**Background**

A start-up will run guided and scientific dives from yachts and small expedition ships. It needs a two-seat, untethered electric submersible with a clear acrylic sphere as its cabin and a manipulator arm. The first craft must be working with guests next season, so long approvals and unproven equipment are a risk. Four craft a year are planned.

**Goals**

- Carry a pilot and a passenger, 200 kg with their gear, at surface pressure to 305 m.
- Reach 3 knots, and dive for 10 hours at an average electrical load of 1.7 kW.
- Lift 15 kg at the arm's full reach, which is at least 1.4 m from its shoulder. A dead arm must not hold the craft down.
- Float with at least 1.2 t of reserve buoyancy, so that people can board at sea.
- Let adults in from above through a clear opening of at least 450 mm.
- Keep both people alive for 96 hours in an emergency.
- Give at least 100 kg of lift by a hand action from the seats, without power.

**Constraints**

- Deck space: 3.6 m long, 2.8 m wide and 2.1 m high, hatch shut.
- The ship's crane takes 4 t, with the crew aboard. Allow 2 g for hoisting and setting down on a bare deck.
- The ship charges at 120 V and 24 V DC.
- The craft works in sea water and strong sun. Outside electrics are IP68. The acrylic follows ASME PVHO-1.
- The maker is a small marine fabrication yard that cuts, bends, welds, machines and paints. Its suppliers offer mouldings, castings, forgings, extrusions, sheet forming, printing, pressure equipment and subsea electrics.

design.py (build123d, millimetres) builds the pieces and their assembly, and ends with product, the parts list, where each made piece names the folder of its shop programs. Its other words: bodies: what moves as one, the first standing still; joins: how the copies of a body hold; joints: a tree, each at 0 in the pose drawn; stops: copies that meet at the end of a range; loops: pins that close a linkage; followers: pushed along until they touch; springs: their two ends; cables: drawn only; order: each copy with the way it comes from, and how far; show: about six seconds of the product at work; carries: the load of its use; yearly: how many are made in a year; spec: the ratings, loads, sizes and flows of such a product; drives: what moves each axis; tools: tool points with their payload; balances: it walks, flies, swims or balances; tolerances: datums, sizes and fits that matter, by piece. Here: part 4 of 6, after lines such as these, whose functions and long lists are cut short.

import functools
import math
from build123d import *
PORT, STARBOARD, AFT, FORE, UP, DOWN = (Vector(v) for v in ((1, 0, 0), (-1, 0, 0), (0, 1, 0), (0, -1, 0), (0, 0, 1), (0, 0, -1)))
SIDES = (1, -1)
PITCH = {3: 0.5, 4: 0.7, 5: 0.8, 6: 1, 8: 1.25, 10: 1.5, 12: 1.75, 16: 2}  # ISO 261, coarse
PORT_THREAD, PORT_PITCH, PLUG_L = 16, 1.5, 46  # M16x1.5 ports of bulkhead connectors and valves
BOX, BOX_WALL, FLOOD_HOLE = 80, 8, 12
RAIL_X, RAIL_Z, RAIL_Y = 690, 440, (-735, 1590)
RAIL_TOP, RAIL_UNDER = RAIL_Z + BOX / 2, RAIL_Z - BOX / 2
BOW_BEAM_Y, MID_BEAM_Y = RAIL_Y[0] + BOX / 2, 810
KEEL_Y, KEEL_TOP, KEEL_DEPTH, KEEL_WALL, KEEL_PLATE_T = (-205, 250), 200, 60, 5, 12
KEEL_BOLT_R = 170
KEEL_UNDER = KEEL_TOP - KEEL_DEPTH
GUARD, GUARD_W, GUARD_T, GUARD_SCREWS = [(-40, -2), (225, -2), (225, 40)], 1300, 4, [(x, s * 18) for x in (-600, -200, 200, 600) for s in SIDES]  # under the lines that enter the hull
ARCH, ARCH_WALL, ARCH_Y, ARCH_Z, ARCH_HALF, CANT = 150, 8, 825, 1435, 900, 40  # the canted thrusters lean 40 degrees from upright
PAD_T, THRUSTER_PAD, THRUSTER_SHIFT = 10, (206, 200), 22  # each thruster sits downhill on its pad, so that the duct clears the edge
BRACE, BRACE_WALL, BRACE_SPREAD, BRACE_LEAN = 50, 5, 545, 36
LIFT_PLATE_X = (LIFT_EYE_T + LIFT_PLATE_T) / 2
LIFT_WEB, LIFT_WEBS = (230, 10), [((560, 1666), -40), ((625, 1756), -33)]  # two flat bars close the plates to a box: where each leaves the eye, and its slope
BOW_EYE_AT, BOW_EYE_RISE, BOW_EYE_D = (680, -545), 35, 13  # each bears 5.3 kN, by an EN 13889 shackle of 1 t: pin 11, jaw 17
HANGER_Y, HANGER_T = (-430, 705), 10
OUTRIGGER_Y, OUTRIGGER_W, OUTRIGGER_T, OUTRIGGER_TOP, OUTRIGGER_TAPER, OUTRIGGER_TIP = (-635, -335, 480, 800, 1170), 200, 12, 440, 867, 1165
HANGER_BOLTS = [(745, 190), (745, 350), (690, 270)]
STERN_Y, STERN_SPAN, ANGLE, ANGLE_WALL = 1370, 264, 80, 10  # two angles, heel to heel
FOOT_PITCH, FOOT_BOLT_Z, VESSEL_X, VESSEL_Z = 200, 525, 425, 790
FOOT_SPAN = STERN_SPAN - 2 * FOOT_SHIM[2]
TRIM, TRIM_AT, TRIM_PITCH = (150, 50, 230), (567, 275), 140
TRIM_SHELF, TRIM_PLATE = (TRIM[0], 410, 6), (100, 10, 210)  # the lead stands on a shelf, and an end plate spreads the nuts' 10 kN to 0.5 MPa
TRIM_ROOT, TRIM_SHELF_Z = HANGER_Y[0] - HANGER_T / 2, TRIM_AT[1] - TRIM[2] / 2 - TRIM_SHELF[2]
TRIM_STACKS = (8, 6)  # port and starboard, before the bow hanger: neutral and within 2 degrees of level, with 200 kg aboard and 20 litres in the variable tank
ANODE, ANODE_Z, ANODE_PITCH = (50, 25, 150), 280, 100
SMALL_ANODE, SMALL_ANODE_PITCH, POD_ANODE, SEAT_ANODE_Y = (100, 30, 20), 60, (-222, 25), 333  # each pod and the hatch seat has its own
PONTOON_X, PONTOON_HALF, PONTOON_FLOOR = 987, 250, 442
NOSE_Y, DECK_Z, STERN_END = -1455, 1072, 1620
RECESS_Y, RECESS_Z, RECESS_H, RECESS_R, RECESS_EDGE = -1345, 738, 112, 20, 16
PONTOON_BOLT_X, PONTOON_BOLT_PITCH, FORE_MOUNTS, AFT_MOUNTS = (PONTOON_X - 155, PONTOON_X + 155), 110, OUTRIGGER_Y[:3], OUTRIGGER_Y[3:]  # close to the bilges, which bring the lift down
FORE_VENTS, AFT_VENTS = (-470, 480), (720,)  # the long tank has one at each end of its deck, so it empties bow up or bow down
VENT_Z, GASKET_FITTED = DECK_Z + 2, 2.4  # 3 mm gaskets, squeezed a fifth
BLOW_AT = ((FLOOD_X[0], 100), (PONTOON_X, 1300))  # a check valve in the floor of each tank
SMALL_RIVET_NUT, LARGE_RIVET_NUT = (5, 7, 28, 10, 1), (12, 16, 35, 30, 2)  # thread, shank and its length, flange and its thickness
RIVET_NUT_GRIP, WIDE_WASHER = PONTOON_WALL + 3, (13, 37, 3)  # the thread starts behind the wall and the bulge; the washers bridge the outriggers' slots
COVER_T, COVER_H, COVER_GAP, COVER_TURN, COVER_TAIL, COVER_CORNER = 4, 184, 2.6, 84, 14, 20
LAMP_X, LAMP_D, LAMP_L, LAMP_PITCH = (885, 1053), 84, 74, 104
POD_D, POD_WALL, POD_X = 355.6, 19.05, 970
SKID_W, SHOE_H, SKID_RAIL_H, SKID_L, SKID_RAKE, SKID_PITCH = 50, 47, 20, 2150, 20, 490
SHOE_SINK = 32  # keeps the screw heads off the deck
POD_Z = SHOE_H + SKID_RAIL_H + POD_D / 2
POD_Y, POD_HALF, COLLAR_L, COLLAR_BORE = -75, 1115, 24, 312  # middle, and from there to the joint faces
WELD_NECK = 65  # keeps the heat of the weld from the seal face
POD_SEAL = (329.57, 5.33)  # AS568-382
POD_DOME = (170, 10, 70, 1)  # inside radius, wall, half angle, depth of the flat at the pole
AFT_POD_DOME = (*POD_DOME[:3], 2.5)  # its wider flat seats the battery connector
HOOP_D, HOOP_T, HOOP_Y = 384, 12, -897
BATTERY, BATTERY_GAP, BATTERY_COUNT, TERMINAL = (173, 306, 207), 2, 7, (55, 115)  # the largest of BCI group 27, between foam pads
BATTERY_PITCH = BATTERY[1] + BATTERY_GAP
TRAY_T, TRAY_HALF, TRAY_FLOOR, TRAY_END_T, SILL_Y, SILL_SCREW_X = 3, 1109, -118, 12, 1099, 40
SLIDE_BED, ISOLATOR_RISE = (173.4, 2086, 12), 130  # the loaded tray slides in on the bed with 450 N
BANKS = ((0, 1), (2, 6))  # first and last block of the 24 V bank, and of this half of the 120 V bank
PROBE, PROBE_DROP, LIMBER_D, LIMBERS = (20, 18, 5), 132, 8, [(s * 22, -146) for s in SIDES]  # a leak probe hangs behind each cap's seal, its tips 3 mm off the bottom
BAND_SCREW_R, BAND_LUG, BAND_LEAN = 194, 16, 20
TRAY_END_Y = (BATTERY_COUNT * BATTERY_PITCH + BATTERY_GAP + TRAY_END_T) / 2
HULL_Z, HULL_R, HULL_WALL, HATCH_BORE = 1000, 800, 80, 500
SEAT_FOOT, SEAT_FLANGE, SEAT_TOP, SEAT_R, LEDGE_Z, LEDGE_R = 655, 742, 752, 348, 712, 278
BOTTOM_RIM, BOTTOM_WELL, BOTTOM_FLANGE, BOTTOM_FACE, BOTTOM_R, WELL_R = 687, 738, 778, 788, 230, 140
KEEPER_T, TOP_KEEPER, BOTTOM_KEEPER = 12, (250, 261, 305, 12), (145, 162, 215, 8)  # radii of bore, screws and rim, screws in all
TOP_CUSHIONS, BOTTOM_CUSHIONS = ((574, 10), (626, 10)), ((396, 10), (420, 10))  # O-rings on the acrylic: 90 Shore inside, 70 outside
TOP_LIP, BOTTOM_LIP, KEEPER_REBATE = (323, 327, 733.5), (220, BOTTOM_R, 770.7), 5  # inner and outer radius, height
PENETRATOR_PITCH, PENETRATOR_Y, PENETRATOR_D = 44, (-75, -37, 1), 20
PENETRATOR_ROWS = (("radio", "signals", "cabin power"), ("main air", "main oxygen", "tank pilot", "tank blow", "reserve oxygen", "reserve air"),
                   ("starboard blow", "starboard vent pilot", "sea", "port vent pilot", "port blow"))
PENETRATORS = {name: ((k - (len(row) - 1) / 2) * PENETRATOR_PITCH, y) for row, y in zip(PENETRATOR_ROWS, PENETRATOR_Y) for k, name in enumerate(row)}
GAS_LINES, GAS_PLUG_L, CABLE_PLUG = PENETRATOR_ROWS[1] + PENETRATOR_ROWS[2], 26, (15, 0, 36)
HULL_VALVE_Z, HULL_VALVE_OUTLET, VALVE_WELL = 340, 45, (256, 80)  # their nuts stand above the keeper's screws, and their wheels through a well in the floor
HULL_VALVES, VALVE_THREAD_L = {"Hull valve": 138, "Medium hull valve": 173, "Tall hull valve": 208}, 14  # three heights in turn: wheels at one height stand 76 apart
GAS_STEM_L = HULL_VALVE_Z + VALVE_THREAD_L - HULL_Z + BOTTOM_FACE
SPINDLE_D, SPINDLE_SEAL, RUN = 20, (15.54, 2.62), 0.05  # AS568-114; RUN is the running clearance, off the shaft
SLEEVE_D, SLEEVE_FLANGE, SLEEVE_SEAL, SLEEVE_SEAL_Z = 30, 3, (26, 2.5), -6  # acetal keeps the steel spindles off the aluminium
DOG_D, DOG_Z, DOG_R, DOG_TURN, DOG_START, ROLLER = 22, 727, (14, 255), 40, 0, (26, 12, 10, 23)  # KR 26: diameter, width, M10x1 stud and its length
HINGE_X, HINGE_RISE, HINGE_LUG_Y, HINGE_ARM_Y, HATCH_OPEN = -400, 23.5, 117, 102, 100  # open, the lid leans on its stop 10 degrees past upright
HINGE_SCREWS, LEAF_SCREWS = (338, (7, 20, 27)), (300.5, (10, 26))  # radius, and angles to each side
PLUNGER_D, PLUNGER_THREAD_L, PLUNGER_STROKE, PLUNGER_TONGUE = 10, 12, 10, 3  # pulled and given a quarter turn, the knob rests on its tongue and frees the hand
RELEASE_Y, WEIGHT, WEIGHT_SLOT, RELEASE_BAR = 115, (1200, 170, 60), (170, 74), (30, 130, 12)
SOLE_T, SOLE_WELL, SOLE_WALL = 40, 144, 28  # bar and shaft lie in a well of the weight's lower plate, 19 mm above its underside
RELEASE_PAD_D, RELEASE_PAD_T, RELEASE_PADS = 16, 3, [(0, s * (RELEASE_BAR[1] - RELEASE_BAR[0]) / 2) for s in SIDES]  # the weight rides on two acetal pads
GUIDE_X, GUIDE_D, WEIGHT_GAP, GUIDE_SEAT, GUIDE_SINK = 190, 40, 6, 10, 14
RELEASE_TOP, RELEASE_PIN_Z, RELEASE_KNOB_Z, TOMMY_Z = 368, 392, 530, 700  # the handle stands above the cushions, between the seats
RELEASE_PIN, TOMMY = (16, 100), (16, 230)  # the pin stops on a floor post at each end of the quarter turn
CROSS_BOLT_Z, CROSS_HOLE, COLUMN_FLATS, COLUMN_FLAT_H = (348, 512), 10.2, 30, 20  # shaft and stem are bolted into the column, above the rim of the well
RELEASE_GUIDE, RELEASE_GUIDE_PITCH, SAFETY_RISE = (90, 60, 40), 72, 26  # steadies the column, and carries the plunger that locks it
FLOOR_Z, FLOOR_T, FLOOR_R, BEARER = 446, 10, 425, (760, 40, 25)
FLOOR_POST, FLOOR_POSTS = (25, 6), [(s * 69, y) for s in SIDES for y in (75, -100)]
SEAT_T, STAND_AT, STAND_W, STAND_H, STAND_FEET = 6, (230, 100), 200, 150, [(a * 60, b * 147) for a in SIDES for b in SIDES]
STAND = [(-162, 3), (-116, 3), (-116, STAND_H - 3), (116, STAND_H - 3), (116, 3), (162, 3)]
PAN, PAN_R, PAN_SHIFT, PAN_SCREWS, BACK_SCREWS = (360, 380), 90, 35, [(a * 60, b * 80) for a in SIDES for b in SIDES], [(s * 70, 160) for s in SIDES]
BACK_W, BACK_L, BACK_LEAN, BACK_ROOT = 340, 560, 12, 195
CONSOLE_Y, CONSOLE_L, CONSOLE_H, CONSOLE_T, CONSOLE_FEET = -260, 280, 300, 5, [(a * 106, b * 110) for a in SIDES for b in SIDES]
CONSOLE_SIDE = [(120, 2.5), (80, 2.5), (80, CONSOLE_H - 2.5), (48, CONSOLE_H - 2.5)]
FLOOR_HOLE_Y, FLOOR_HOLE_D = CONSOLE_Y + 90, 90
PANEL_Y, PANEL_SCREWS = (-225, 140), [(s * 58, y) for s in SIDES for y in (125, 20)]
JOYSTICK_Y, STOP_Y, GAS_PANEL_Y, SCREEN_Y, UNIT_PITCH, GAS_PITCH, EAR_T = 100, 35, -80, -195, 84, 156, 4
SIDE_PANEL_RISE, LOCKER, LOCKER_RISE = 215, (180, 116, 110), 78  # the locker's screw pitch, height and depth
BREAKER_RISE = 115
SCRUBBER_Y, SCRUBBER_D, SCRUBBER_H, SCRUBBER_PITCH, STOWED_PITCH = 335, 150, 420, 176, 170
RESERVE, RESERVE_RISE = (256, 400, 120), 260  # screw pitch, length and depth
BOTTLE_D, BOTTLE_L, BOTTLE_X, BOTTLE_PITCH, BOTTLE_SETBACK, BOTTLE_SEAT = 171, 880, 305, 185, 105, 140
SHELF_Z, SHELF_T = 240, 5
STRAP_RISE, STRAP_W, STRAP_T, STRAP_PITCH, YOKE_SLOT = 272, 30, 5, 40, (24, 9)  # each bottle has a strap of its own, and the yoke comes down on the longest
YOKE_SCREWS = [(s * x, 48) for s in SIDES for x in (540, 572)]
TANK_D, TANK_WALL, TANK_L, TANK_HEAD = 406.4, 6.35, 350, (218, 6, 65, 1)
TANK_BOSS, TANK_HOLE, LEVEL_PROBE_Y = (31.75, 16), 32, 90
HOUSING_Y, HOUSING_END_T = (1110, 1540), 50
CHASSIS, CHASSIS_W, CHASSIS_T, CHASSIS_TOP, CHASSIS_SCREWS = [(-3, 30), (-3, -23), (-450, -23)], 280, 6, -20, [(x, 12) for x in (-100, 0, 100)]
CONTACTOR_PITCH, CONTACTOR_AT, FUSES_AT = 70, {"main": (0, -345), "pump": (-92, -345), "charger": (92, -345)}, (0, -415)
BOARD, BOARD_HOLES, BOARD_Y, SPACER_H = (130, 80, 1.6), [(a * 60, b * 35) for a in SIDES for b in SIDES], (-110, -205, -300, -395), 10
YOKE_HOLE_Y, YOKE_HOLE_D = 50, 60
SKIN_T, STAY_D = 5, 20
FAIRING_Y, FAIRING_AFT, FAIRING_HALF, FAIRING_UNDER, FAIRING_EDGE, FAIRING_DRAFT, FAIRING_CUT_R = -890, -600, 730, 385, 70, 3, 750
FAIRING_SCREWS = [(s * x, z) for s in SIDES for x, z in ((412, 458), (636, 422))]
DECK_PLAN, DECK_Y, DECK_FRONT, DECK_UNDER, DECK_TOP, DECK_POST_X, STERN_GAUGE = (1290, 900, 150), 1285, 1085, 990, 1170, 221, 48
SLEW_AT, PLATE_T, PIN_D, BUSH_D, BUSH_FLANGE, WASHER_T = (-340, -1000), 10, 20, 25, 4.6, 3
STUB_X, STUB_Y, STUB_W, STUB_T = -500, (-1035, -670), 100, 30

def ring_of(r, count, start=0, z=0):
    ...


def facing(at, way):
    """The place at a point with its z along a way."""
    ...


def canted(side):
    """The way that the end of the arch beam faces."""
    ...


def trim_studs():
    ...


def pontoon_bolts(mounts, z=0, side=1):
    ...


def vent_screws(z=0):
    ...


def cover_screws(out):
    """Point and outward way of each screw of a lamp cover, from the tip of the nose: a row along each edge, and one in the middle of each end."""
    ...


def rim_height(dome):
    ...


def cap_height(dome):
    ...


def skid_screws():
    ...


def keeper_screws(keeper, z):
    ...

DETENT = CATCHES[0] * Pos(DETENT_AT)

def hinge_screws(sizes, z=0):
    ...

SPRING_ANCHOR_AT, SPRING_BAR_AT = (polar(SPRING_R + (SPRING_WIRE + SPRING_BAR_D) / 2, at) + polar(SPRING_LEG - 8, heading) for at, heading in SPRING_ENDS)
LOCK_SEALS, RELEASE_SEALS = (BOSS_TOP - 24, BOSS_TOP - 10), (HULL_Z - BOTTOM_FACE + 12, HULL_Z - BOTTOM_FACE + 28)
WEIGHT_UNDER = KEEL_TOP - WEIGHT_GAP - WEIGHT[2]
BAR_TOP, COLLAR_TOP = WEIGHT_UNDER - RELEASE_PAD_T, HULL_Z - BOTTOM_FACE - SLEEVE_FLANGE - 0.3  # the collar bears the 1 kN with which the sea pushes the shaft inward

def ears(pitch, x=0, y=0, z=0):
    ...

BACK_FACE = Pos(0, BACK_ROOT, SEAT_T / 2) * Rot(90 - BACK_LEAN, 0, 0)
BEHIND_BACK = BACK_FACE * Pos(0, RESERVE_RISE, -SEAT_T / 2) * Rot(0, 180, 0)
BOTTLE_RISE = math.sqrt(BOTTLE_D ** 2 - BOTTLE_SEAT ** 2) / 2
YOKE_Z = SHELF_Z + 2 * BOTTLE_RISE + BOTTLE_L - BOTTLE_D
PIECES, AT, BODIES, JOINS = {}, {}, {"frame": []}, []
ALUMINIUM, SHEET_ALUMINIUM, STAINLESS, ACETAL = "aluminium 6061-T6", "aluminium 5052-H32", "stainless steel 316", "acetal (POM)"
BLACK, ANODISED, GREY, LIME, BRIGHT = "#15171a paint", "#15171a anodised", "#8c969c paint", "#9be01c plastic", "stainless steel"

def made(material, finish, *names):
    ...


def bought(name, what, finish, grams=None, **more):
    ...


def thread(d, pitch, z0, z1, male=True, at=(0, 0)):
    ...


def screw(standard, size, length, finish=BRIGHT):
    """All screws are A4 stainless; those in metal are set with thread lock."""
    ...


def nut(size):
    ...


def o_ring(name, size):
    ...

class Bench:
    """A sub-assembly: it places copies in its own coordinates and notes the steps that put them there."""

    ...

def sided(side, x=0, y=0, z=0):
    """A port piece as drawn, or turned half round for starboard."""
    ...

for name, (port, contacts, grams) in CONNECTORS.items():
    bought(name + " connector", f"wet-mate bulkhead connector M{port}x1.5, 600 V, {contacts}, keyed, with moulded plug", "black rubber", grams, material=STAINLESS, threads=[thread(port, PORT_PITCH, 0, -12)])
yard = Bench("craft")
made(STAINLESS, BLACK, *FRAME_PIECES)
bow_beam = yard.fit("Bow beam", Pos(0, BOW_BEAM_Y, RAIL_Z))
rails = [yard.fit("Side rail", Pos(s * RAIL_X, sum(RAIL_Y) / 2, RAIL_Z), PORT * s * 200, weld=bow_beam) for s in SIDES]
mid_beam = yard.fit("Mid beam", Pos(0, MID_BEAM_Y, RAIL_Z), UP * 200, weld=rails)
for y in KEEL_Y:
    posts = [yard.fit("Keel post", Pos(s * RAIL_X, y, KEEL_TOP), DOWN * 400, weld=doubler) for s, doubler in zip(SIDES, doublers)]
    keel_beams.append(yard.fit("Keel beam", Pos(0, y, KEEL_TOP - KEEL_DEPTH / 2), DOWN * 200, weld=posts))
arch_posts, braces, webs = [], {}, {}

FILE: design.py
for s, rail in zip(SIDES, rails):
    for y in OUTRIGGER_Y:
        web_y = y - OUTRIGGER_W / 2 + HANGER_T / 2
        webs[web_y] = yard.fit("Hanger", sided(s, y=web_y), DOWN * 400, weld=rail) if web_y in HANGER_Y else yard.fit("Gusset", sided(s, y=y), DOWN * 400, weld=rail)
        yard.fit("Outrigger", sided(s, y=y, z=OUTRIGGER_TOP - OUTRIGGER_T / 2), PORT * s * 500, weld=[rail, webs[web_y]])
    stirrup = yard.fit("Trim stirrup", sided(s, y=BOW_BEAM_Y), DOWN * 400, weld=[bow_beam, rail])
    yard.fit("Trim shelf", Pos(s * TRIM_AT[0], TRIM_ROOT - TRIM_SHELF[1] / 2, TRIM_SHELF_Z), FORE * 450, weld=[stirrup, webs[HANGER_Y[0]]])
    yard.fit("Bow eye", Pos(s * BOW_EYE_AT[0], BOW_EYE_AT[1], RAIL_TOP), UP * 100, weld=rail)
    yard.fit("Bottle rack", Pos(s * BOTTLE_X, MID_BEAM_Y + BOX / 2, SHELF_Z), AFT * 900, weld=mid_beam)
    arch_posts.append(yard.fit("Arch post", Pos(s * RAIL_X, ARCH_Y, RAIL_TOP), UP * 1000, weld=rail))
    yard.fit("Yoke tab", sided(s, y=MID_BEAM_Y + BOX / 2 - 1.5 * PAD_T, z=YOKE_Z), UP * 500, weld=arch_posts[-1])
    for end in SIDES:
        braces[s, end] = yard.fit("Arch brace", Pos(s * RAIL_X, ARCH_Y + end * BRACE_SPREAD, RAIL_TOP) * sided(end) * Rot(BRACE_LEAN, 0, 90), UP * 1000, weld=[rail, arch_posts[-1]])
gantry = Bench("arch")
arch = gantry.fit("Arch beam", Pos(0, ARCH_Y, ARCH_Z), weld=arch_posts)
lift_plates = [gantry.fit("Lift plate", Pos(s * LIFT_PLATE_X, 0, 0), PORT * s * 1000, weld=arch) for s in SIDES]
for (at, slope), s in zip(LIFT_WEBS, SIDES):
    gantry.at(Pos(0, *at) * Rot(slope, 0, 0)).fit("Lift web", Pos(0, 1, 0), DOWN * s * 150, weld=lift_plates)
gantry.fit("Lift eye", Location(), (UP + FORE) * 200, weld=lift_plates)
yard.add(gantry, UP * 200)
for s in SIDES:
    yard.fit("Thruster pad", facing((s * ARCH_HALF, ARCH_Y, ARCH_Z), canted(s)) * sided(s, z=PAD_T / 2), canted(s) * 400, weld=arch)
DECK_SCREWS = [(a * DECK_POST_X, STERN_Y + b * (STERN_SPAN / 2 + STERN_GAUGE), DECK_TOP) for b in SIDES for a in SIDES]
for s, tops in zip(SIDES, (DECK_SCREWS[:2], DECK_SCREWS[2:])):
    beam = yard.fit("Stern beam", sided(s, y=STERN_Y + s * STERN_SPAN / 2, z=RAIL_TOP), PORT * 1600, weld=rails)
    yard.fit("Deck post", [Pos(x, y, (z - SKIN_T + RAIL_TOP + ANGLE_WALL) / 2) for x, y, z in tops], UP * 1400, weld=beam)
yard.fit("Fairing stay", [facing((x, (RAIL_Y[0] + FAIRING_Y + SKIN_T) / 2, z), FORE) for x, z in FAIRING_SCREWS], FORE * 200, weld=bow_beam)
yard.fit("Arm stub", Pos(STUB_X, SLEW_AT[1], RAIL_TOP), FORE * 500, weld=bow_beam)
# Three pads steady the sphere: on the bow beam and on the two forward braces.
made("rubber EPDM", "black rubber", "Hull pad")
yard.fit("Hull pad", Location(Plane((0, BOW_BEAM_Y + BOX / 2, RAIL_TOP), x_dir=AFT, z_dir=PORT)), (AFT + UP) * 100, glue=bow_beam)
for s in SIDES:
    along, toe = UP.rotate(Axis.X, -BRACE_LEAN), Vector(s * (RAIL_X - BRACE / 2), ARCH_Y - BRACE_SPREAD, RAIL_TOP)
    inward, outward = STARBOARD * s, PORT.cross(along)
    edge = toe + along * (UP * HULL_Z - toe).dot(along) + outward * (BRACE / 2)
    yard.fit("Hull pad", Location(Plane(edge, x_dir=inward, z_dir=inward.cross(outward))), (inward + outward) * 100, glue=braces[s, -1])
bought("Anode", "bolt-on zinc anode 150 x 50 x 25", "zinc", 1250, material="zinc")
for y in KEEL_Y:
    yard.fit("Anode", [Pos(s * RAIL_X, y - BOX / 2 - ANODE[1] / 2, ANODE_Z) for s in SIDES], FORE * 20, DOWN * 400)
    yard.drive(screw("ISO4762", 8, 35), [(a * RAIL_X, y - BOX / 2 - ANODE[1], ANODE_Z + b * ANODE_PITCH / 2) for a in SIDES for b in SIDES], FORE)

# Pontoons, with their lamps, covers and valves. Every screw goes into a closed, sealed rivet nut, so none opens the air space.
made("HDPE", LIME, "Port pontoon", "Starboard pontoon", "Aft pontoon")
made("acrylic", "clear", "Lamp cover")
made("rubber EPDM", "black rubber", "Cover washer", "Vent gasket", "Lamp gasket")
bought("Lamp", "subsea LED lamp 24 V 150 W, 20000 lm, with rear wet-mate plug", BLACK, 850, material=ALUMINIUM)
bought("Lamp lens", PIECES["Lamp"]["bought"], "chrome", 50, material="glass")

for name, kind, (size, _, length, *_), grams in (("Rivet nut", "closed", LARGE_RIVET_NUT, 30), ("Open rivet nut", "open", LARGE_RIVET_NUT, 28), ("Small rivet nut", "closed", SMALL_RIVET_NUT, 4)):
    bought(name, f"{kind}-end knurled rivet nut M{size} A4 with a seal under its flange", BRIGHT, grams, material=STAINLESS, threads=[thread(size, PITCH[size], -RIVET_NUT_GRIP, 2 - length, False)])
bought("Wide washer", "washer ISO 7093 M12, A4", BRIGHT, 22, material=STAINLESS)
bought("Vent valve", "air-piloted ballast vent valve, 32 bore, four-hole flange, shut by its spring", BRIGHT, 900, material=STAINLESS)
bought("Blow valve", "banjo check valve M12 with bonded seals, for 6 mm tube", BRIGHT, 70, material=STAINLESS, threads=[thread(12, PITCH[12], 0, -30)])
TANK_SCREW = screw("ISO7380", 5, 30, "blackened steel")
for s, name, lamps in ((1, "Port pontoon", LAMP_X[:1]), (-1, "Starboard pontoon", LAMP_X)):
    fore, aft = Bench(name.lower()), Bench("aft " + name.lower())
    tanks = fore.fit(name), aft.fit("Aft pontoon", Pos((s - 1) * PONTOON_X, 0, 0))
    for x in lamps:
        seat = fore.at(facing((s * x, RECESS_Y, RECESS_Z), FORE))
        seat.fit("Small rivet nut", [Pos(p) for p in ears(LAMP_PITCH)], UP * 200, crimp=tanks[0])
        seat.fit("Lamp gasket", Pos(0, 0, -0.3), UP * 200)
        seat.step([seat.copy(piece, Pos(0, 0, GASKET_FITTED)) for piece in ("Lamp", "Lamp lens")], UP * 200)
        seat.drive(TANK_SCREW, ears(LAMP_PITCH, z=GASKET_FITTED + 4), UP, 150)
    nose = fore.at(Pos(s * PONTOON_X, NOSE_Y, RECESS_Z))
    for at, out in cover_screws(0):
        nose.fit("Small rivet nut", facing(at, out), out * 40, crimp=tanks[0])
        nose.fit("Cover washer", facing(at + out * (SMALL_RIVET_NUT[4] - 0.2), out), out * 40)
    nose.fit("Lamp cover", Location(), FORE * 200)
    for at, out in cover_screws(COVER_GAP + COVER_T):
        nose.drive(TANK_SCREW, [at], out)
    for bench, tank, mounts, vents, (x, y), end in zip((fore, aft), tanks, (FORE_MOUNTS, AFT_MOUNTS), (FORE_VENTS, AFT_VENTS), BLOW_AT, SIDES):
        bench.fit("Rivet nut", [facing(p, DOWN) for p in pontoon_bolts(mounts, PONTOON_FLOOR, s)], DOWN * 40, crimp=tank)
        bench.fit("Open rivet nut", facing((s * x, y, PONTOON_FLOOR), DOWN), DOWN * 40, crimp=tank)
        bench.drive("Blow valve", [(s * x, y, OUTRIGGER_TOP)], DOWN, 35)
        for vent in vents:
            pad = bench.at(Pos(s * PONTOON_X, vent, VENT_Z) * sided(end))
            pad.fit("Small rivet nut", [Pos(p) for p in vent_screws()], UP * 40, crimp=tank)
            pad.fit("Vent gasket", Pos(0, 0, -0.3), UP * 30)
            pad.fit("Vent valve", Pos(0, 0, GASKET_FITTED), UP * 50)
            pad.drive(TANK_SCREW, vent_screws(GASKET_FITTED + 5), UP, 50)
        yard.add(bench, UP * 10, PORT * s * 700)
        yard.fit("Wide washer", [facing(p, DOWN) for p in pontoon_bolts(mounts, OUTRIGGER_TOP - OUTRIGGER_T, s)], DOWN * 20)
        yard.drive(screw("ISO4017", 12, 45), pontoon_bolts(mounts, OUTRIGGER_TOP - OUTRIGGER_T - WIDE_WASHER[2], s), DOWN)  # 15 mm in the thread

# Pods: welded, painted, shod, loaded, closed and hung on the frame
made(ALUMINIUM, BLACK, "Pod tube", "Pod collar", "Cap collar", "Pod hoop", "Pod bracket", "Tray sill")
made(SHEET_ALUMINIUM, BLACK, "Pod dome", "Aft pod dome")
made(ALUMINIUM, GREY, "Skid rail")
made(SHEET_ALUMINIUM, "aluminium", "Battery tray", "Tray end")
made(ALUMINIUM, "aluminium", "Battery bar")
made("HDPE", "#c9d1d4 plastic", "Skid shoe", "Slide bed")
made(STAINLESS, BLACK, "Trim plate")
bought("Trim weight", "coated lead ballast block 230 x 150 x 50, for two M16 studs", BLACK, 19300, material="lead")
FUSES = [bought(f"{volts} V fuse", f"sealed post-clamp battery fuse {amps} A, 150 V DC", "red plastic", 90) for volts, amps in ((24, 40), (120, 100))]
bought("Battery pad", "self-adhesive EPDM foam pad 150 x 100 x 3", "black rubber", 7, material="foam")
bought("Tray liner", "self-adhesive EPDM foam tape 50 x 3, 2150 long", "black rubber", 50, material="foam")
bought("Contactor", "sealed DC contactor 120 V 150 A, coil 24 V", "black plastic", 430)
bought("Pod band", "half of a two-bolt V-band coupling 366 mm, 316", BRIGHT, 650, material=STAINLESS,
       threads=[{"male": False, "d": 6, "pitch": 1, "from": [-BAND_SCREW_R, -1, 0], "to": [-BAND_SCREW_R, -BAND_LUG, 0]}])
bought("Battery", "AGM lead-acid battery 12 V 105 Ah, group 27", "dark grey plastic", 31000)
bought("Relief valve", "pod relief valve M16x1.5 with O-ring and hydrogen catalyst", BRIGHT, 80, material=STAINLESS, threads=[thread(PORT_THREAD, PORT_PITCH, 0, -30)])
bought("Small anode", "bolt-on aluminium-zinc-indium anode 100 x 30 x 20", "zinc", 150, material="aluminium A356")
bought("Leak probe", "two-electrode leak probe 24 V with lead", "black plastic", 5)
FLIP = Rot(180, 0, 0)


def pod_end(y, end, latch):
    return Location(Plane((0, y, 0), x_dir=latch, z_dir=AFT * end))


def close_vessel(end, collar, cap, flange, travel):
    end.fit(o_ring("Pod seal", POD_SEAL), Pos(0, 0, -2.1), UP * 60)
    end.add(cap, *travel)
    halves = [end.at(sided(s)) for s in SIDES]
    for half in halves:
        half.fit("Pod band", Location(), FORE * 200, clamp=[collar, flange])
    for half in halves:
        half.drive(screw("ISO4762", 6, 30), [(BAND_SCREW_R, -BAND_LUG, 0)], FORE)


def fit_anode(seat):
    """Its screws bond it, in threads that are chased bare."""
    seat.fit("Small anode", Location(), UP * 40)
    seat.drive(screw("ISO4762", 6, 30), ears(SMALL_ANODE_PITCH, z=SMALL_ANODE[2]), UP)


def fit_leak_probe(face):
    face.fit("Leak probe", Pos(0, -PROBE_DROP, 0), UP * 40)
    face.drive(screw("ISO4762", 4, 12), [(0, -PROBE_DROP, PROBE[2])], UP)


for s, side in zip(SIDES, ("port", "starboard")):
    pod = Bench(side + " pod", Pos(s * POD_X, POD_Y, POD_Z))
    tube = pod.fit("Pod tube", facing((0, 0, 0), AFT))
    pod.fit("Skid rail", Pos(0, 0, SHOE_H - POD_Z), DOWN * 60, weld=tube)
    for piece, y in [("Pod bracket", y - (HANGER_T + HOOP_T) / 2) for y in HANGER_Y[::-1]] + [("Pod hoop", HOOP_Y)]:
        pod.fit(piece, sided(s, y=y - POD_Y), FORE * (y - POD_Y + POD_HALF + 50), weld=tube)
    collars = []
    for end in SIDES:
        collars.append(pod.fit("Pod collar", pod_end(end * POD_HALF, end, PORT) * FLIP, AFT * end * 60, weld=tube))
        pod.fit("Tray sill", Pos(0, end * SILL_Y, 0), AFT * end * 60, glue=collars[-1])  # structural epoxy
    pod.fit("Slide bed", Pos(0, 0, TRAY_FLOOR - TRAY_T - SLIDE_BED[2]), UP * 30, FORE * (2 * POD_HALF), rests=tube)
    fit_anode(pod.at(pod_end(HANGER_Y[1] - HANGER_T / 2 - HOOP_T - POD_Y, -1, UP) * Pos(POD_ANODE[1], -s * POD_ANODE[0], 0)))
    pod.fit("Skid shoe", Pos(0, 0, -POD_Z), DOWN * 60)
    pod.drive(screw("ISO10642", 10, 60), [(x, y, (SHOE_SINK - 22.4) / 2 - POD_Z) for x, y in skid_screws()], DOWN, 70)
    bank = Bench(side + " battery bank", pod.place)
    tray = bank.fit("Battery tray")
    bank.fit("Tray end", [Pos(0, end * TRAY_END_Y, TRAY_FLOOR) for end in SIDES], UP * 150, weld=tray)
    for wall in SIDES:
        bank.fit("Tray liner", Pos(wall * (BATTERY[0] + BATTERY_GAP) / 2, 0, TRAY_FLOOR), STARBOARD * wall * 5, UP * 150, glue=tray)
    for k in range(BATTERY_COUNT):
        cell = Bench(f"{side} block {k + 1}", bank.place * Pos(0, (k - BATTERY_COUNT // 2) * BATTERY_PITCH, TRAY_FLOOR))
        battery = cell.fit("Battery", sided(-s))
        for end in SIDES[:1] if k else SIDES:
            cell.fit("Battery pad", Pos(0, end * BATTERY_PITCH / 2, 0), AFT * end * 20, glue=battery)
        for fuse in [fuse for fuse, (_, last) in zip(FUSES, BANKS) if last == k]:
            cell.fit(fuse, Pos(-s * TERMINAL[0], TERMINAL[1], BATTERY[2]), UP * 50, clamp=battery)
        bank.add(cell, UP * 250)
    for end in SIDES:  # aft for 120 V, forward for 24 V
        isolator = bank.at(pod_end(end * (TRAY_END_Y + TRAY_END_T / 2), end, UP) * Pos(TRAY_FLOOR + ISOLATOR_RISE, 0, 0))
        isolator.fit("Contactor", Location(), UP * 50)
        isolator.drive(screw("ISO4762", 5, 12), ears(CONTACTOR_PITCH, z=EAR_T), UP)
    bank.fit("Battery bar", Pos(0, 0, TRAY_FLOOR + BATTERY[2]), UP * 50)
    bank.drive(screw("ISO4762", 6, 25), [(0, end * TRAY_END_Y, TRAY_FLOOR + BATTERY[2] + 12) for end in SIDES], UP)
    pod.add(bank, FORE * (2 * POD_HALF + 50))
    for end, collar in zip(SIDES, collars):
        pod.fit(screw("ISO4762", 6, 16), [Pos(a * SILL_SCREW_X, end * SILL_Y, TRAY_FLOOR) for a in SIDES], UP * 20, AFT * end * 60)
        fit_leak_probe(pod.at(pod_end(end * (SILL_Y + TRAY_END_T / 2), end, STARBOARD * end)))
        mouth = pod.at(pod_end(end * POD_HALF, end, UP.rotate(Axis.Y, s * BAND_LEAN)))
        name, piece, dome, fitting = ("aft", "Aft pod dome", AFT_POD_DOME, "Battery connector") if end > 0 else ("fore", "Pod dome", POD_DOME, "Relief valve")
        cap = Bench(f"{side} {name} cap", pod.place * pod_end(end * POD_HALF, end, STARBOARD * s))
        flange = cap.fit("Cap collar")
        cap.fit(piece, Pos(0, 0, COLLAR_L - rim_height(dome)), UP * 60, weld=flange)
        cap.drive(fitting, [(0, 0, cap_height(dome))], UP, 40)
        close_vessel(mouth, collar, cap, flange, [UP * 60])
    yard.add(pod, DOWN * 500)
    for y in HANGER_Y:
        yard.drive(screw("ISO4017", 16, 45), [(s * x, y - HANGER_T / 2 - HOOP_T, z) for x, z in HANGER_BOLTS], FORE, 80, then=[DOWN * 600])
        yard.drive(nut(16), [(s * x, y + HANGER_T / 2, z) for x, z in HANGER_BOLTS], AFT)
    count = TRIM_STACKS[s < 0]
    stack = count * TRIM[1] + TRIM_PLATE[1]
    for k in range(count):
        yard.fit("Trim weight", Pos(s * TRIM_AT[0], TRIM_ROOT - (k + 0.5) * TRIM[1], TRIM_AT[1]), FORE * 450)
    yard.fit("Trim plate", Pos(s * TRIM_AT[0], TRIM_ROOT - stack + TRIM_PLATE[1] / 2, TRIM_AT[1]), FORE * 150)
    yard.drive(screw("ROD", 16, stack + HANGER_T + 50), [(s * x, TRIM_ROOT - stack - 25, z) for x, z in trim_studs()], FORE)
    for y, out in ((TRIM_ROOT + HANGER_T, AFT), (TRIM_ROOT - stack, FORE)):
        yard.drive(nut(16), [(s * x, y, z) for x, z in trim_studs()], out)

# The hull: the bare sphere is bonded and annealed first; the inserts follow, and their keepers go in by the top opening
made(ALUMINIUM, ANODISED, "Bottom plate")
made(ALUMINIUM, GREY, "Top keeper", "Bottom keeper")
made(ALUMINIUM, "#a9d6c8 paint", "Hatch seat", "Hatch lid")
made(ALUMINIUM, BLACK, "Hinge plate", "Hinge lug", "Hinge leaf", "Hinge arm", "Spring bar", "Spring anchor")
made("PC", "clear", "Top gasket", "Bottom gasket")
made(STAINLESS, BRIGHT, "Hinge pin", "Lock spindle", "Hatch dog", "Lock handle", "Release shaft", "Release bar", "Release handle", "Pin washer", "Guide sleeve", "Steady sleeve")
made("phosphor bronze", "bronze", "Dog catch")
made(ALUMINIUM, "red paint", "Release column", "Release stem")
made(ACETAL, "black plastic", "Thrust washer", "Spindle sleeve", "Guide pin", "Release pad", "Release guide", "Spring arbor", "Flanged bush")
made("mild steel S235", BLACK, "Drop weight", "Drop weight sole")
bought("Upper hemisphere", "cast acrylic hemisphere 1600 x 80 to ASME PVHO-1, 46 degree opening", "clear", material="acrylic")
bought("Lower hemisphere", "cast acrylic hemisphere 1600 x 80 to ASME PVHO-1, 30 degree opening", "clear", material="acrylic")
bought("Cable penetrator", "right-angle electrical hull penetrator M20x1.5 with O-ring, 24 V 15 A, with signal and coaxial contacts", BRIGHT, 330, material=STAINLESS, threads=[thread(PENETRATOR_D, 1.5, -45, -80)])
bought("Gas penetrator", "gas hull penetrator M20x1.5 with O-ring and a long M16x1.5 tail to ISO 8434-1, 250 bar", BRIGHT, 360, material=STAINLESS,
       threads=[thread(PENETRATOR_D, 1.5, -45, -80), thread(PORT_THREAD, PORT_PITCH, VALVE_THREAD_L + 4 - GAS_STEM_L, -GAS_STEM_L)])
for name, height in HULL_VALVES.items():
    bought(name, f"angle stop valve with M16x1.5 swivel nut, {height} high, 250 bar, cleaned for oxygen", "brass", 240, material="brass CW617N", threads=[thread(PORT_THREAD, PORT_PITCH, 0, VALVE_THREAD_L, False)])
bought("Penetrator nut", "thin nut M20x1.5 A4", BRIGHT, 36, material=STAINLESS, threads=[thread(PENETRATOR_D, 1.5, 0, 10, False)])
bought("Hatch spring", "torsion spring, 12 mm stainless wire, 80 outside, 14.25 coils, 122 N m at 110 degrees", BRIGHT, 2830, material="stainless spring steel 301")
bought("Grab handle", "bow handle 110 x 42, screwed from the front", BLACK, 60, material=ALUMINIUM)
bought("Equalising valve", "hatch equalising valve M20x1.5 with O-ring, 40 bar, a knob on each side", BRIGHT, 230, material=STAINLESS, threads=[thread(PENETRATOR_D, 1.5, -23, -43)])
bought("Cabin relief valve", "cabin relief valve M20x1.5 with O-ring, 12 bore, lifts outward at 30 mbar, tight to 40 bar from outside", BRIGHT, 150, material=STAINLESS, threads=[thread(PENETRATOR_D, 1.5, -23, -43)])
bought("Dog roller", "sealed stainless cam follower KR 26, stud M10x1", BRIGHT, 60, material="stainless steel 420", threads=[thread(ROLLER[2], 1, -11, -ROLLER[3])])
bought("Detent", "stainless spring plunger M16 with 10 mm ball, 3.5 stroke, 110 to 180 N", BRIGHT, 22, material=STAINLESS, threads=[thread(16, PITCH[16], 0, -24)])
bought("Detent ball", PIECES["Detent"]["bought"], "chrome", 4, material="stainless steel 420")
bought("Plunger", "stainless indexing plunger M16x1.5 with rest position, 10 mm pin, 10 stroke, spring 15 to 40 N", BRIGHT, 35, material=STAINLESS, threads=[thread(PORT_THREAD, PORT_PITCH, 0, -PLUNGER_THREAD_L)])
bought("Plunger pin", PIECES["Plunger"]["bought"], "blackened steel", 45, material=STAINLESS)
CENTRE = Pos(0, 0, HULL_Z)


def cap_pin(bench, at, axis, length, body=None):
    """A washer and a screw on each end of a pin."""
    for s in SIDES:
        end, out = Vector(at) + axis * (s * length / 2), axis * s
        bench.fit("Pin washer", facing(end, out), out * 20, body=body)
        bench.drive(screw("ISO7380", 8, 16), [end + out * WASHER_T], out, body=body)


def fit_sleeve(bench, name, place, wall):
    """A spindle's sleeve, with its outer O-ring."""
    liner = Bench(name + " sleeve", bench.place * place, bench.body)
    liner.fit("Spindle sleeve", press=wall)
    liner.fit(o_ring("Sleeve seal", SLEEVE_SEAL), Pos(0, 0, SLEEVE_SEAL_Z), DOWN * 40)
    bench.at(place).add(liner, UP * 50)


def pole(bench, end, insert, cushions, foot, flange, way_in):
    """The inner ring is folded through the top opening, and grease holds it until its keeper is on."""
    bench.fit(o_ring(end + " cushion ring", cushions[0]), Pos(0, 0, foot - KEEPER_REBATE + 4.2), way_in)
    bench.fit(end + " gasket", Location(), UP * 150)
    bench.fit(o_ring(end + " outer seal", cushions[1]), Pos(0, 0, flange - 4), UP * 50)
    bench.add(insert, UP * 400)


bottom = Bench("bottom insert")
insert = bottom.fit("Bottom plate", CENTRE * FLIP)
fit_sleeve(bottom, "release", facing((0, RELEASE_Y, HULL_Z - BOTTOM_FACE), DOWN), insert)
bottom.drive("Gas penetrator", [(*PENETRATORS[name], HULL_Z - BOTTOM_FACE) for name in GAS_LINES], DOWN, 90)
bottom.fit("Cable penetrator", [Location(Plane((*PENETRATORS[name], HULL_Z - BOTTOM_FACE), x_dir=way, z_dir=DOWN)) for name, way in zip(PENETRATOR_ROWS[0], (STARBOARD, FORE, PORT))], DOWN * 90)
bottom.drive("Penetrator nut", [(*at, HULL_Z - BOTTOM_WELL) for at in PENETRATORS.values()], UP, 110)
for k, piece in enumerate(HULL_VALVES):
    bottom.drive(piece, sorted((*PENETRATORS[name], HULL_VALVE_Z) for name in GAS_LINES)[(k + 2) % 3::3], UP, 220)
coaming = Bench("hatch coaming", CENTRE)
coaming.fit("Hatch seat")
HINGE = Vector(HINGE_X, 0, SEAT_FLANGE + HINGE_RISE)
bracket = Bench("hinge bracket", CENTRE)
hinge_plate = bracket.fit("Hinge plate")
lugs = bracket.fit("Hinge lug", [Pos(HINGE + AFT * s * HINGE_LUG_Y) for s in SIDES], UP * 60, weld=hinge_plate)
bracket.fit("Spring anchor", facing(HINGE + Plane.XZ.from_local_coords(SPRING_ANCHOR_AT), AFT), AFT * 270, weld=lugs)
coaming.add(bracket, STARBOARD * 100)
coaming.drive(screw("ISO4762", 8, 20), hinge_screws(HINGE_SCREWS, SEAT_TOP), UP)
coaming.step([coaming.copy("Detent", DETENT), coaming.copy("Detent ball", DETENT, "detent")], UP * 100)
fit_anode(coaming.at(Pos(0, SEAT_ANODE_Y, SEAT_TOP)))
sphere = Bench("acrylic sphere", CENTRE)
lower_acrylic = sphere.fit("Lower hemisphere", FLIP)
sphere.fit("Upper hemisphere", Location(), UP * 100, glue=lower_acrylic)  # polymerised acrylic cement, then annealed in the oven to ASME PVHO-1
hull = Bench("pressure hull", CENTRE)
hull.add(sphere)
OUT_OF_HATCH, KEEPER_SCREW = UP * 2 * HULL_R, screw("ISO4762", 8, 30)
lower = hull.at(FLIP)
pole(lower, "Bottom", bottom, BOTTOM_CUSHIONS, BOTTOM_RIM, BOTTOM_FLANGE, -OUT_OF_HATCH)
lower.fit("Bottom keeper", [sided(s, z=BOTTOM_RIM) for s in SIDES], -OUT_OF_HATCH)
lower.drive(KEEPER_SCREW, keeper_screws(BOTTOM_KEEPER, BOTTOM_RIM - KEEPER_T), DOWN, 2 * HULL_R)
pole(hull, "Top", coaming, TOP_CUSHIONS, SEAT_FOOT, SEAT_FLANGE, UP * 150)
for s in SIDES:  # each half comes down through the hatch on end, and swings up
    rim = s * TOP_KEEPER[2]
    hull.fit("Top keeper", sided(s, z=SEAT_FOOT), Vector(-rim, rim / 2, 0), UP * HULL_R, more={"turn": {"at": hull.point(rim, 0, SEAT_FOOT - KEEPER_T), "axis": FORE * s, "angle": 90}})
for at in keeper_screws(TOP_KEEPER, SEAT_FOOT - KEEPER_T):
    hull.drive(KEEPER_SCREW, [at], DOWN, 40, then=[Vector(-at.X, -at.Y, 0), UP * 200])
yard.add(hull, UP * 36, FORE * 10 + UP * 12, FORE * 400 + UP * 340, FORE * 1600 + UP * 280)
yard.drive(screw("ISO10642", 12, 35), ring_of(KEEL_BOLT_R, 6, z=KEEL_TOP), DOWN, 250)
made(SHEET_ALUMINIUM, BLACK, "Belly guard")
belly = yard.at(Pos(0, KEEL_Y[0], KEEL_UNDER))
belly.fit("Belly guard", Location(), DOWN * 200)
belly.drive(screw("ISO7380", 6, 12), [(*p, -GUARD_T) for p in GUARD_SCREWS], DOWN)

# The drop weight hangs on a bar that is turned from the cabin.
keel = yard.at(Pos(0, RELEASE_Y, 0), "release")
for s, side in zip(SIDES, ("port", "starboard")):
    cone = Bench(side + " guide pin", Pos(s * GUIDE_X, RELEASE_Y, KEEL_TOP))
    cone.fit("Guide sleeve", Pos(0, 0, -GUIDE_SEAT), UP * 20, press=cone.fit("Guide pin"))
    yard.add(cone, DOWN * 200)
yard.drive(screw("ISO4762", 8, 20), ears(2 * GUIDE_X, y=RELEASE_Y, z=KEEL_TOP - GUIDE_SEAT), DOWN, 200)
weight = Bench("drop weight", keel.place * Pos(0, 0, WEIGHT_UNDER), "drop weight")
slab = weight.fit("Drop weight")
weight.fit("Drop weight sole", Pos(0, 0, -SOLE_T), DOWN * 60, weld=slab)
keel.add(weight, DOWN * 250)
tee = Bench("release tee", keel.place, "release")
HALF_THROW = Rot(0, 0, -45)
shaft = tee.fit("Release shaft", HALF_THROW)
release_bar = tee.fit("Release bar", Pos(0, 0, BAR_TOP - RELEASE_BAR[2]), DOWN * 40, weld=shaft)
tee.fit("Release pad", [Pos(*p, BAR_TOP) for p in RELEASE_PADS], UP * 30, press=release_bar)
for z in RELEASE_SEALS:
    tee.fit(o_ring("Spindle seal", SPINDLE_SEAL), Pos(0, 0, z), UP * 120)
keel.add(tee, DOWN * 350)
keel.fit("Thrust washer", Pos(0, 0, HULL_Z - BOTTOM_WELL), OUT_OF_HATCH)
column = Bench("release column", keel.place * HALF_THROW, "release")
release_column = column.fit("Release column")
column.fit(bought("Release pin", "ISO2338 16x100", BRIGHT, material=STAINLESS), facing((0, 15, RELEASE_PIN_Z), FORE), FORE * 40, press=release_column)
keel.add(column, OUT_OF_HATCH)


def cross_bolt(z):
    for piece, out, travel in ((screw("ISO4762", 10, 45), STARBOARD, 50), (nut(10), PORT, 20)):
        keel.at(HALF_THROW).fit(piece, facing(out * (COLUMN_FLATS / 2) + UP * z, out), out * travel, OUT_OF_HATCH)


cross_bolt(CROSS_BOLT_Z[0])

# The cabin is fitted out through the hatch.
made(ALUMINIUM, GREY, "Floor post", "Floor bearer", "Floor half", "Seat pan")
made(SHEET_ALUMINIUM, BLACK, "Seat stand", "Seat back", "Console side", "Console panel")
bought("Seat cushion", "fire-resistant seat cushion 350 x 310 x 60", "#30363c plastic", 700, material="foam")
bought("Back cushion", "fire-resistant back cushion 470 x 330 x 50", "#30363c plastic", 800, material="foam")
bought("Joystick", "four-axis Hall joystick 24 V with arm selector", "black plastic", 450)
bought("Stop button", "emergency stop button 22 mm, 2 NC, 24 V 6 A", "red plastic", 70, threads=[thread(22, 1, 0, -20)])
bought("Stop button nut", "panel nut M22x1", "black plastic", 3, threads=[thread(22, 1, 0, 6, False)])
bought("Ballast panel", "ballast air panel, 250 bar: main and reserve contents gauges, depth gauge, bank selector, regulator 10 bar over the sea, three blow and three vent valves", BRIGHT, 4800)
bought("Oxygen panel", "oxygen panel, 200 bar: main and reserve contents gauges, bank selector, regulator and flowmeter 0.2 to 2 l/min", "brass", 2000)
bought("Gas monitor", "self-contained oxygen and CO2 monitor with alarm and cabin barometer, 200 hours on its own cells", "#dfe3e0 plastic", 600)
bought("Breaker panel", "sealed panel with a 24 V master switch and a two-pole 5 A circuit breaker", "black plastic", 350)
bought("Touch screen", "10 inch touch screen 24 V 15 W on a stand, with compass, oxygen, CO2 and cabin pressure sensors", "black plastic", 1900)
bought("Controller", "programmable controller 24 V 10 W with VHF and acoustic telephone modules", "grey plastic", 1200)
bought("Emergency battery", "sealed emergency battery 24 V 16 Ah with fuse", "dark grey plastic", 10500)
bought("Emergency kit", "front-opening locker with a rebreather mask and an aerosol extinguisher", "red plastic", 1800)
bought("Scrubber", "soda-lime CO2 scrubber with fan 24 V 5 W and a change-over switch for two supplies", "#dfe3e0 paint", 9000)
bought("Reserve absorbent", "sealed canister of 5.5 kg lithium hydroxide, 96 hours for one person", "#30363c paint", 6500)
bought("Floor grommet", "push-in grommet for a 90 mm hole", "black rubber", 15, material="rubber EPDM")


def through_hatch(x, y, lift=450):
    return UP * lift, Vector(-x, -y, 0), OUT_OF_HATCH


def drive_inside(piece, spots, lift=500):
    for x, y, z in spots:
        yard.fit(piece, Pos(x, y, z), UP * lift, Vector(max(-150, min(150, x)) - x, -60 - y, 0), OUT_OF_HATCH)


BEARER_Z = FLOOR_Z - FLOOR_T - BEARER[2]
yard.fit("Floor post", [Pos(x, y, (BEARER_Z + HULL_Z - BOTTOM_WELL) / 2) for x, y in FLOOR_POSTS], OUT_OF_HATCH)
for x, y in FLOOR_POSTS[:2]:
    yard.fit("Floor bearer", Pos(0, y, BEARER_Z), *through_hatch(BEARER[0] / 2, y, 150), more={"turn": {"at": (BEARER[0] / 2, y, BEARER_Z + BEARER[2]), "axis": AFT, "angle": 90}})
for s in SIDES:
    yard.fit("Floor half", Pos(0, 0, FLOOR_Z - FLOOR_T / 2) * Rot(0, 90 - 90 * s, 0), *through_hatch(s * FLOOR_R / 2, FLOOR_R - 45, 150), more={"turn": {"at": (0, FLOOR_R, FLOOR_Z + 42), "axis": STARBOARD, "angle": 90}})
yard.drive(screw("ISO4762", 12, 200), [(x, y, FLOOR_Z) for x, y in FLOOR_POSTS], UP, 2 * HULL_R)
yard.fit("Floor grommet", Pos(0, FLOOR_HOLE_Y, FLOOR_Z), OUT_OF_HATCH, glue="Floor half-1")
steady = yard.at(Pos(0, RELEASE_Y, FLOOR_Z))
guide = Bench("release guide", steady.place)
guide.fit("Steady sleeve", [Pos(p) for p in ears(RELEASE_GUIDE_PITCH)], UP * 50, press=guide.fit("Release guide"))
steady.add(guide, OUT_OF_HATCH)
steady.drive(screw("ISO4762", 6, 50), ears(RELEASE_GUIDE_PITCH, z=RELEASE_GUIDE[2]), UP, 2 * HULL_R)
SAFETY = facing((0, -RELEASE_GUIDE[1] / 2, SAFETY_RISE), FORE)
steady.step([steady.copy("Plunger", SAFETY), steady.copy("Plunger pin", SAFETY, "safety catch")], FORE * 25, OUT_OF_HATCH)
for piece, pitch, x, y in (("Scrubber", SCRUBBER_PITCH, 0, SCRUBBER_Y), ("Controller", UNIT_PITCH, 0, CONSOLE_Y - 60), ("Emergency battery", STOWED_PITCH, *STAND_AT), ("Emergency battery", STOWED_PITCH, -STAND_AT[0], STAND_AT[1])):
    yard.fit(piece, Pos(x, y, FLOOR_Z), *through_hatch(x, y))
    drive_inside(screw("ISO4762", 5, 10), ears(pitch, x, y, FLOOR_Z + EAR_T))
console = Bench("console", Pos(0, CONSOLE_Y, FLOOR_Z + CONSOLE_H + SEAT_T))
console.fit("Console panel", Pos(0, 0, -SEAT_T))
console.fit("Stop button", Pos(0, STOP_Y, 0), UP * 60)
console.drive("Stop button nut", [(0, STOP_Y, -SEAT_T)], DOWN, 60)
console.fit("Console side", [sided(s, z=-CONSOLE_H - SEAT_T) for s in SIDES], DOWN * 60)
console.drive(screw("ISO4762", 5, 12), PANEL_SCREWS, UP)
for piece, pitch, y in (("Ballast panel", GAS_PITCH, GAS_PANEL_Y), ("Joystick", UNIT_PITCH, JOYSTICK_Y)):
    console.fit(piece, Pos(0, y, 0), UP * 300)
    console.drive(screw("ISO4762", 5, 10), ears(pitch, 0, y, EAR_T), UP)
for s, rise, piece in ((1, SIDE_PANEL_RISE, "Gas monitor"), (-1, SIDE_PANEL_RISE, "Oxygen panel"), (1, BREAKER_RISE, "Breaker panel")):
    flank = console.at(Location(Plane((s * (CONSOLE_SIDE[1][0] + CONSOLE_T / 2), 0, rise - CONSOLE_H - SEAT_T), x_dir=AFT * s, z_dir=PORT * s)))
    flank.fit(piece, Location(), UP * 60)
    flank.drive(screw("ISO4762", 5, 10), ears(GAS_PITCH, z=EAR_T), UP)
yard.add(console, *through_hatch(0, CONSOLE_Y + sum(PANEL_Y) / 2, 150))
drive_inside(screw("ISO7380", 6, 16), [(x, CONSOLE_Y + y, FLOOR_Z + CONSOLE_T) for x, y in CONSOLE_FEET], 700)
yard.fit("Touch screen", console.place * Pos(0, SCREEN_Y, 0), *through_hatch(0, CONSOLE_Y + SCREEN_Y, 160))
drive_inside(screw("ISO4762", 5, 10), [console.point(p) for p in ears(UNIT_PITCH, 0, SCREEN_Y, EAR_T)], 80)
for s, side in zip(SIDES, ("port", "starboard")):
    place = yard.at(Pos(s * STAND_AT[0], STAND_AT[1], FLOOR_Z))
    x, y = s * (STAND_AT[0] + PAN_SHIFT), STAND_AT[1]
    place.fit("Seat stand", Location(), *through_hatch(s * STAND_AT[0], y, 680))
    drive_inside(screw("ISO7380", 6, 16), [place.point(*p, SEAT_T) for p in STAND_FEET])
    front = facing((0, STAND[1][0] - SEAT_T / 2, LOCKER_RISE), FORE)
    place.fit("Emergency kit", front, *through_hatch(s * STAND_AT[0], 0, 680))
    place.fit(screw("ISO4762", 5, 10), [front * Pos(p) for p in ears(LOCKER[0], z=EAR_T)], FORE * 15, *through_hatch(s * STAND_AT[0], 0, 680))
    place.fit("Seat pan", Pos(0, 0, STAND_H + SEAT_T / 2) * Rot(0, 90 - 90 * s, 0), *through_hatch(x, y, 620))
    drive_inside(screw("ISO7380", 6, 12), [place.point(*p, STAND_H + SEAT_T) for p in PAN_SCREWS])
for k, s in enumerate(SIDES, 1):
    x, y = s * (STAND_AT[0] + PAN_SHIFT), STAND_AT[1]
    place = yard.at(Pos(x, y, FLOOR_Z + STAND_H + SEAT_T))
    rest = Bench(("port", "starboard")[k - 1] + " seat back", place.place)
    back = rest.fit("Seat back")
    rest.at(BEHIND_BACK).fit("Reserve absorbent", Location(), UP * 100)
    rest.at(BEHIND_BACK).drive(screw("ISO4762", 5, 10), ears(RESERVE[0], z=EAR_T), UP)
    place.add(rest, UP * 100, FORE * 330, STARBOARD * x, OUT_OF_HATCH)
    drive_inside(screw("ISO7380", 6, 12), [place.point(*p, SEAT_T) for p in BACK_SCREWS])
    place.fit("Seat cushion", Pos(0, -30, 0), *through_hatch(x, y - 30, 620), glue=f"Seat pan-{k}")
    place.fit("Back cushion", BACK_FACE * Pos(0, BACK_L / 2 + 40, SEAT_T / 2), FORE * 230, STARBOARD * x, OUT_OF_HATCH, glue=back)
tommy = Bench("release handle", keel.place * HALF_THROW, "release")
tommy.fit("Release stem")
tommy.fit("Release handle", facing((0, 0, TOMMY_Z - 0.25), FORE), FORE * 155)
tommy.drive(screw("ISO4026", 8, 12), [(0, 0, TOMMY_Z - 0.25 + TOMMY[0] / 2 + 12)], UP)
yard.add(tommy, OUT_OF_HATCH)
cross_bolt(CROSS_BOLT_Z[1])

# Gas bottles
made(STAINLESS, BLACK, "Bottle yoke")

bought("Air bottle", "steel air bottle 16 l 232 bar with pillar valve", BLACK, 26000)
bought("Oxygen bottle", "oxygen bottle 16 l 200 bar with pillar valve", BLACK, 24000)
BOTTLE_Y = MID_BEAM_Y + BOX / 2 + BOTTLE_SETBACK
bought("Bottle ring", "push-in seating ring for a 171 mm bottle, for a 152 mm hole", "black rubber", 75, material="rubber EPDM")
bought("Bottle strap", "rubber-lined 316 T-bolt bottle clamp, 168 to 176, with a foot tapped 2 x M8", BRIGHT, 420, material=STAINLESS,
       threads=[{"male": False, "d": 8, "pitch": PITCH[8], "from": p, "to": Vector(p) + AFT * 14} for p in ears(STRAP_PITCH, y=SHELF_T - BOTTLE_SETBACK)])
yoke = yard.at(Pos(0, MID_BEAM_Y + BOX / 2, YOKE_Z))
lined = Bench("bottle yoke", yoke.place)
bottle_yoke = lined.fit("Bottle yoke")
for n, s in enumerate(SIDES, 1):
    for k, piece in enumerate(("Air bottle", "Oxygen bottle" if s > 0 else "Air bottle", "Oxygen bottle"), -1):
        x = s * (BOTTLE_X + k * BOTTLE_PITCH)
        berth = yard.at(Pos(x, BOTTLE_Y, SHELF_Z))
        berth.fit("Bottle ring", Location(), UP * 400, AFT * 80, UP * 1300, press=f"Bottle rack-{n}")
        strapped = Bench(f"bottle {3 * n + k - 1}", berth.place)
        strapped.fit("Bottle strap", Pos(0, 0, STRAP_RISE), DOWN * 350, clamp=strapped.fit(piece, Pos(0, 0, BOTTLE_RISE)))
        berth.add(strapped, UP * 60, AFT * 80, UP * 1700)
        berth.fit(screw("ISO4762", 8, 16), [facing(p, FORE) for p in ears(STRAP_PITCH, y=-BOTTLE_SETBACK, z=STRAP_RISE)], FORE * 120, DOWN * 600)
        lined.fit("Bottle ring", Pos(x, BOTTLE_SETBACK, 0) * FLIP, DOWN * 30, press=bottle_yoke)
yoke.add(lined, UP * 145, AFT * 160, UP * 800)
yoke.drive(screw("ISO7380", 8, 16), [(x, SHELF_T - PAD_T, z) for x, z in YOKE_SCREWS], AFT)
yoke.fit(bought("Yoke grommet", "push-in grommet for a 60 mm hole", "black rubber", 10, material="rubber EPDM"), Pos(0, YOKE_HOLE_Y, SHELF_T), UP * 100, press=bottle_yoke)

# Variable ballast tank, electronics housing and power unit, between the stern beams
made(STAINLESS, BRIGHT, "Tank shell", "Tank head", "Tank foot", "Tank boss")
made(ALUMINIUM, BLACK, "Housing tube", "Housing end", "Housing foot")
made(ALUMINIUM, ANODISED, "Housing lid")
made(SHEET_ALUMINIUM, "aluminium", "Chassis")
made("FR4", "green", "Switch board")
bought("Tank valve", "air-piloted sea valve M16x1.5 with O-ring, tight both ways to 40 bar, with a shuttle for two pilots and a 10 l/min flow regulator", BRIGHT, 600, material=STAINLESS, threads=[thread(PORT_THREAD, PORT_PITCH, 0, -10)])
bought("Tank vent", "air-piloted one-way vent valve M16x1.5 with O-ring, with a 35 bar safety valve and a check valve for blowing", BRIGHT, 420, material=STAINLESS, threads=[thread(PORT_THREAD, PORT_PITCH, 0, -14)])
bought("Level probe", "capacitive level probe M16x1.5 with O-ring, 400 long, 40 bar, 4-20 mA", BRIGHT, 450, material=STAINLESS, threads=[thread(PORT_THREAD, PORT_PITCH, 0, -14)])
bought("Motor drive", "brushless motor drive 120 V 25 A, 40 A peak, Hall inputs, CAN", "blue paint", 550)
bought("Precharge resistor", "aluminium-clad resistor 100 ohm 50 W", "brass", 35)
bought("Earth monitor", "insulation monitor for an unearthed 120 V DC supply, 24 V 2 W", "grey plastic", 150)
bought("IO module", "CAN module 24 V 2 W: 20 sinking outputs, 4-20 mA, leak and alarm inputs", "grey plastic", 220)
bought("Fuse block", "fuse block with 150 A bars and returns: 4 x 40 A, 30 A and 15 A at 120 V", "black plastic", 400)
bought("Service fuse block", "fuse block with 100 A bars and returns: 40 A, 3 x 25 A, 15 A, 5 A and 2 A at 24 V", "black plastic", 200)
bought("Charge diode", "ideal-diode module 60 V 50 A", "black plastic", 90)
bought("Board spacer", "hex spacer M3 x 10, male-female", "brass", 2, threads=[thread(3, PITCH[3], 0, -CHASSIS_T), thread(3, PITCH[3], SPACER_H, SPACER_H - 7, False)])
bought("Power unit", "compensated subsea hydraulic power unit 120 V 1100 W, 140 bar, 3 l/min", BLACK, 32000)
bought("Foot shim", "shim washer 13 x 37 x 3, A4, picked from 1 to 5 mm to fill the gap", BRIGHT, 22, material=STAINLESS)
ALONG = facing((0, 0, 0), AFT)
FEET = [Pos(0, s * (FOOT_SPAN - PLATE_T) / 2, 0) for s in SIDES]
tank = Bench("variable ballast tank", Pos(0, STERN_Y, VESSEL_Z))
drum = tank.fit("Tank shell", ALONG)
for s in SIDES:
    tank.fit("Tank head", facing(AFT * s * (TANK_L / 2 - rim_height(TANK_HEAD)), AFT * s), AFT * s * 60, weld=drum)
tank.fit("Tank foot", FEET, DOWN * 100, weld=drum)
TANK_FITTINGS = (("Tank vent", UP, 0, 30), ("Tank valve", DOWN, 0, 30), ("Level probe", UP, LEVEL_PROBE_Y, 420))
for _, out, y, _ in TANK_FITTINGS:
    tank.fit("Tank boss", facing(out * (TANK_D - TANK_BOSS[1]) / 2 + AFT * y, out), out * 30, weld=drum)
for piece, out, y, travel in TANK_FITTINGS:
    tank.drive(piece, [out * (TANK_D + TANK_BOSS[1]) / 2 + AFT * y], out, travel)
yard.add(tank, UP * 1400)
housing = Bench("electronics housing", Pos(VESSEL_X, 0, VESSEL_Z))
can = housing.fit("Housing tube", Pos(0, sum(HOUSING_Y) / 2, 0) * ALONG)
housing.fit("Housing end", Pos(0, HOUSING_Y[0], 0) * ALONG, FORE * 60, weld=can)
mouth = housing.at(pod_end(HOUSING_Y[1] + WELD_NECK, 1, DOWN))
collar = mouth.fit("Pod collar", FLIP, UP * 60, weld=can)
housing.fit("Housing foot", [Pos(0, STERN_Y, 0) * foot for foot in FEET], DOWN * 100, weld=can)
electrics = Bench("electronics chassis", housing.place * pod_end(HOUSING_Y[1] + WELD_NECK, 1, STARBOARD))
housing_lid = electrics.fit("Housing lid")
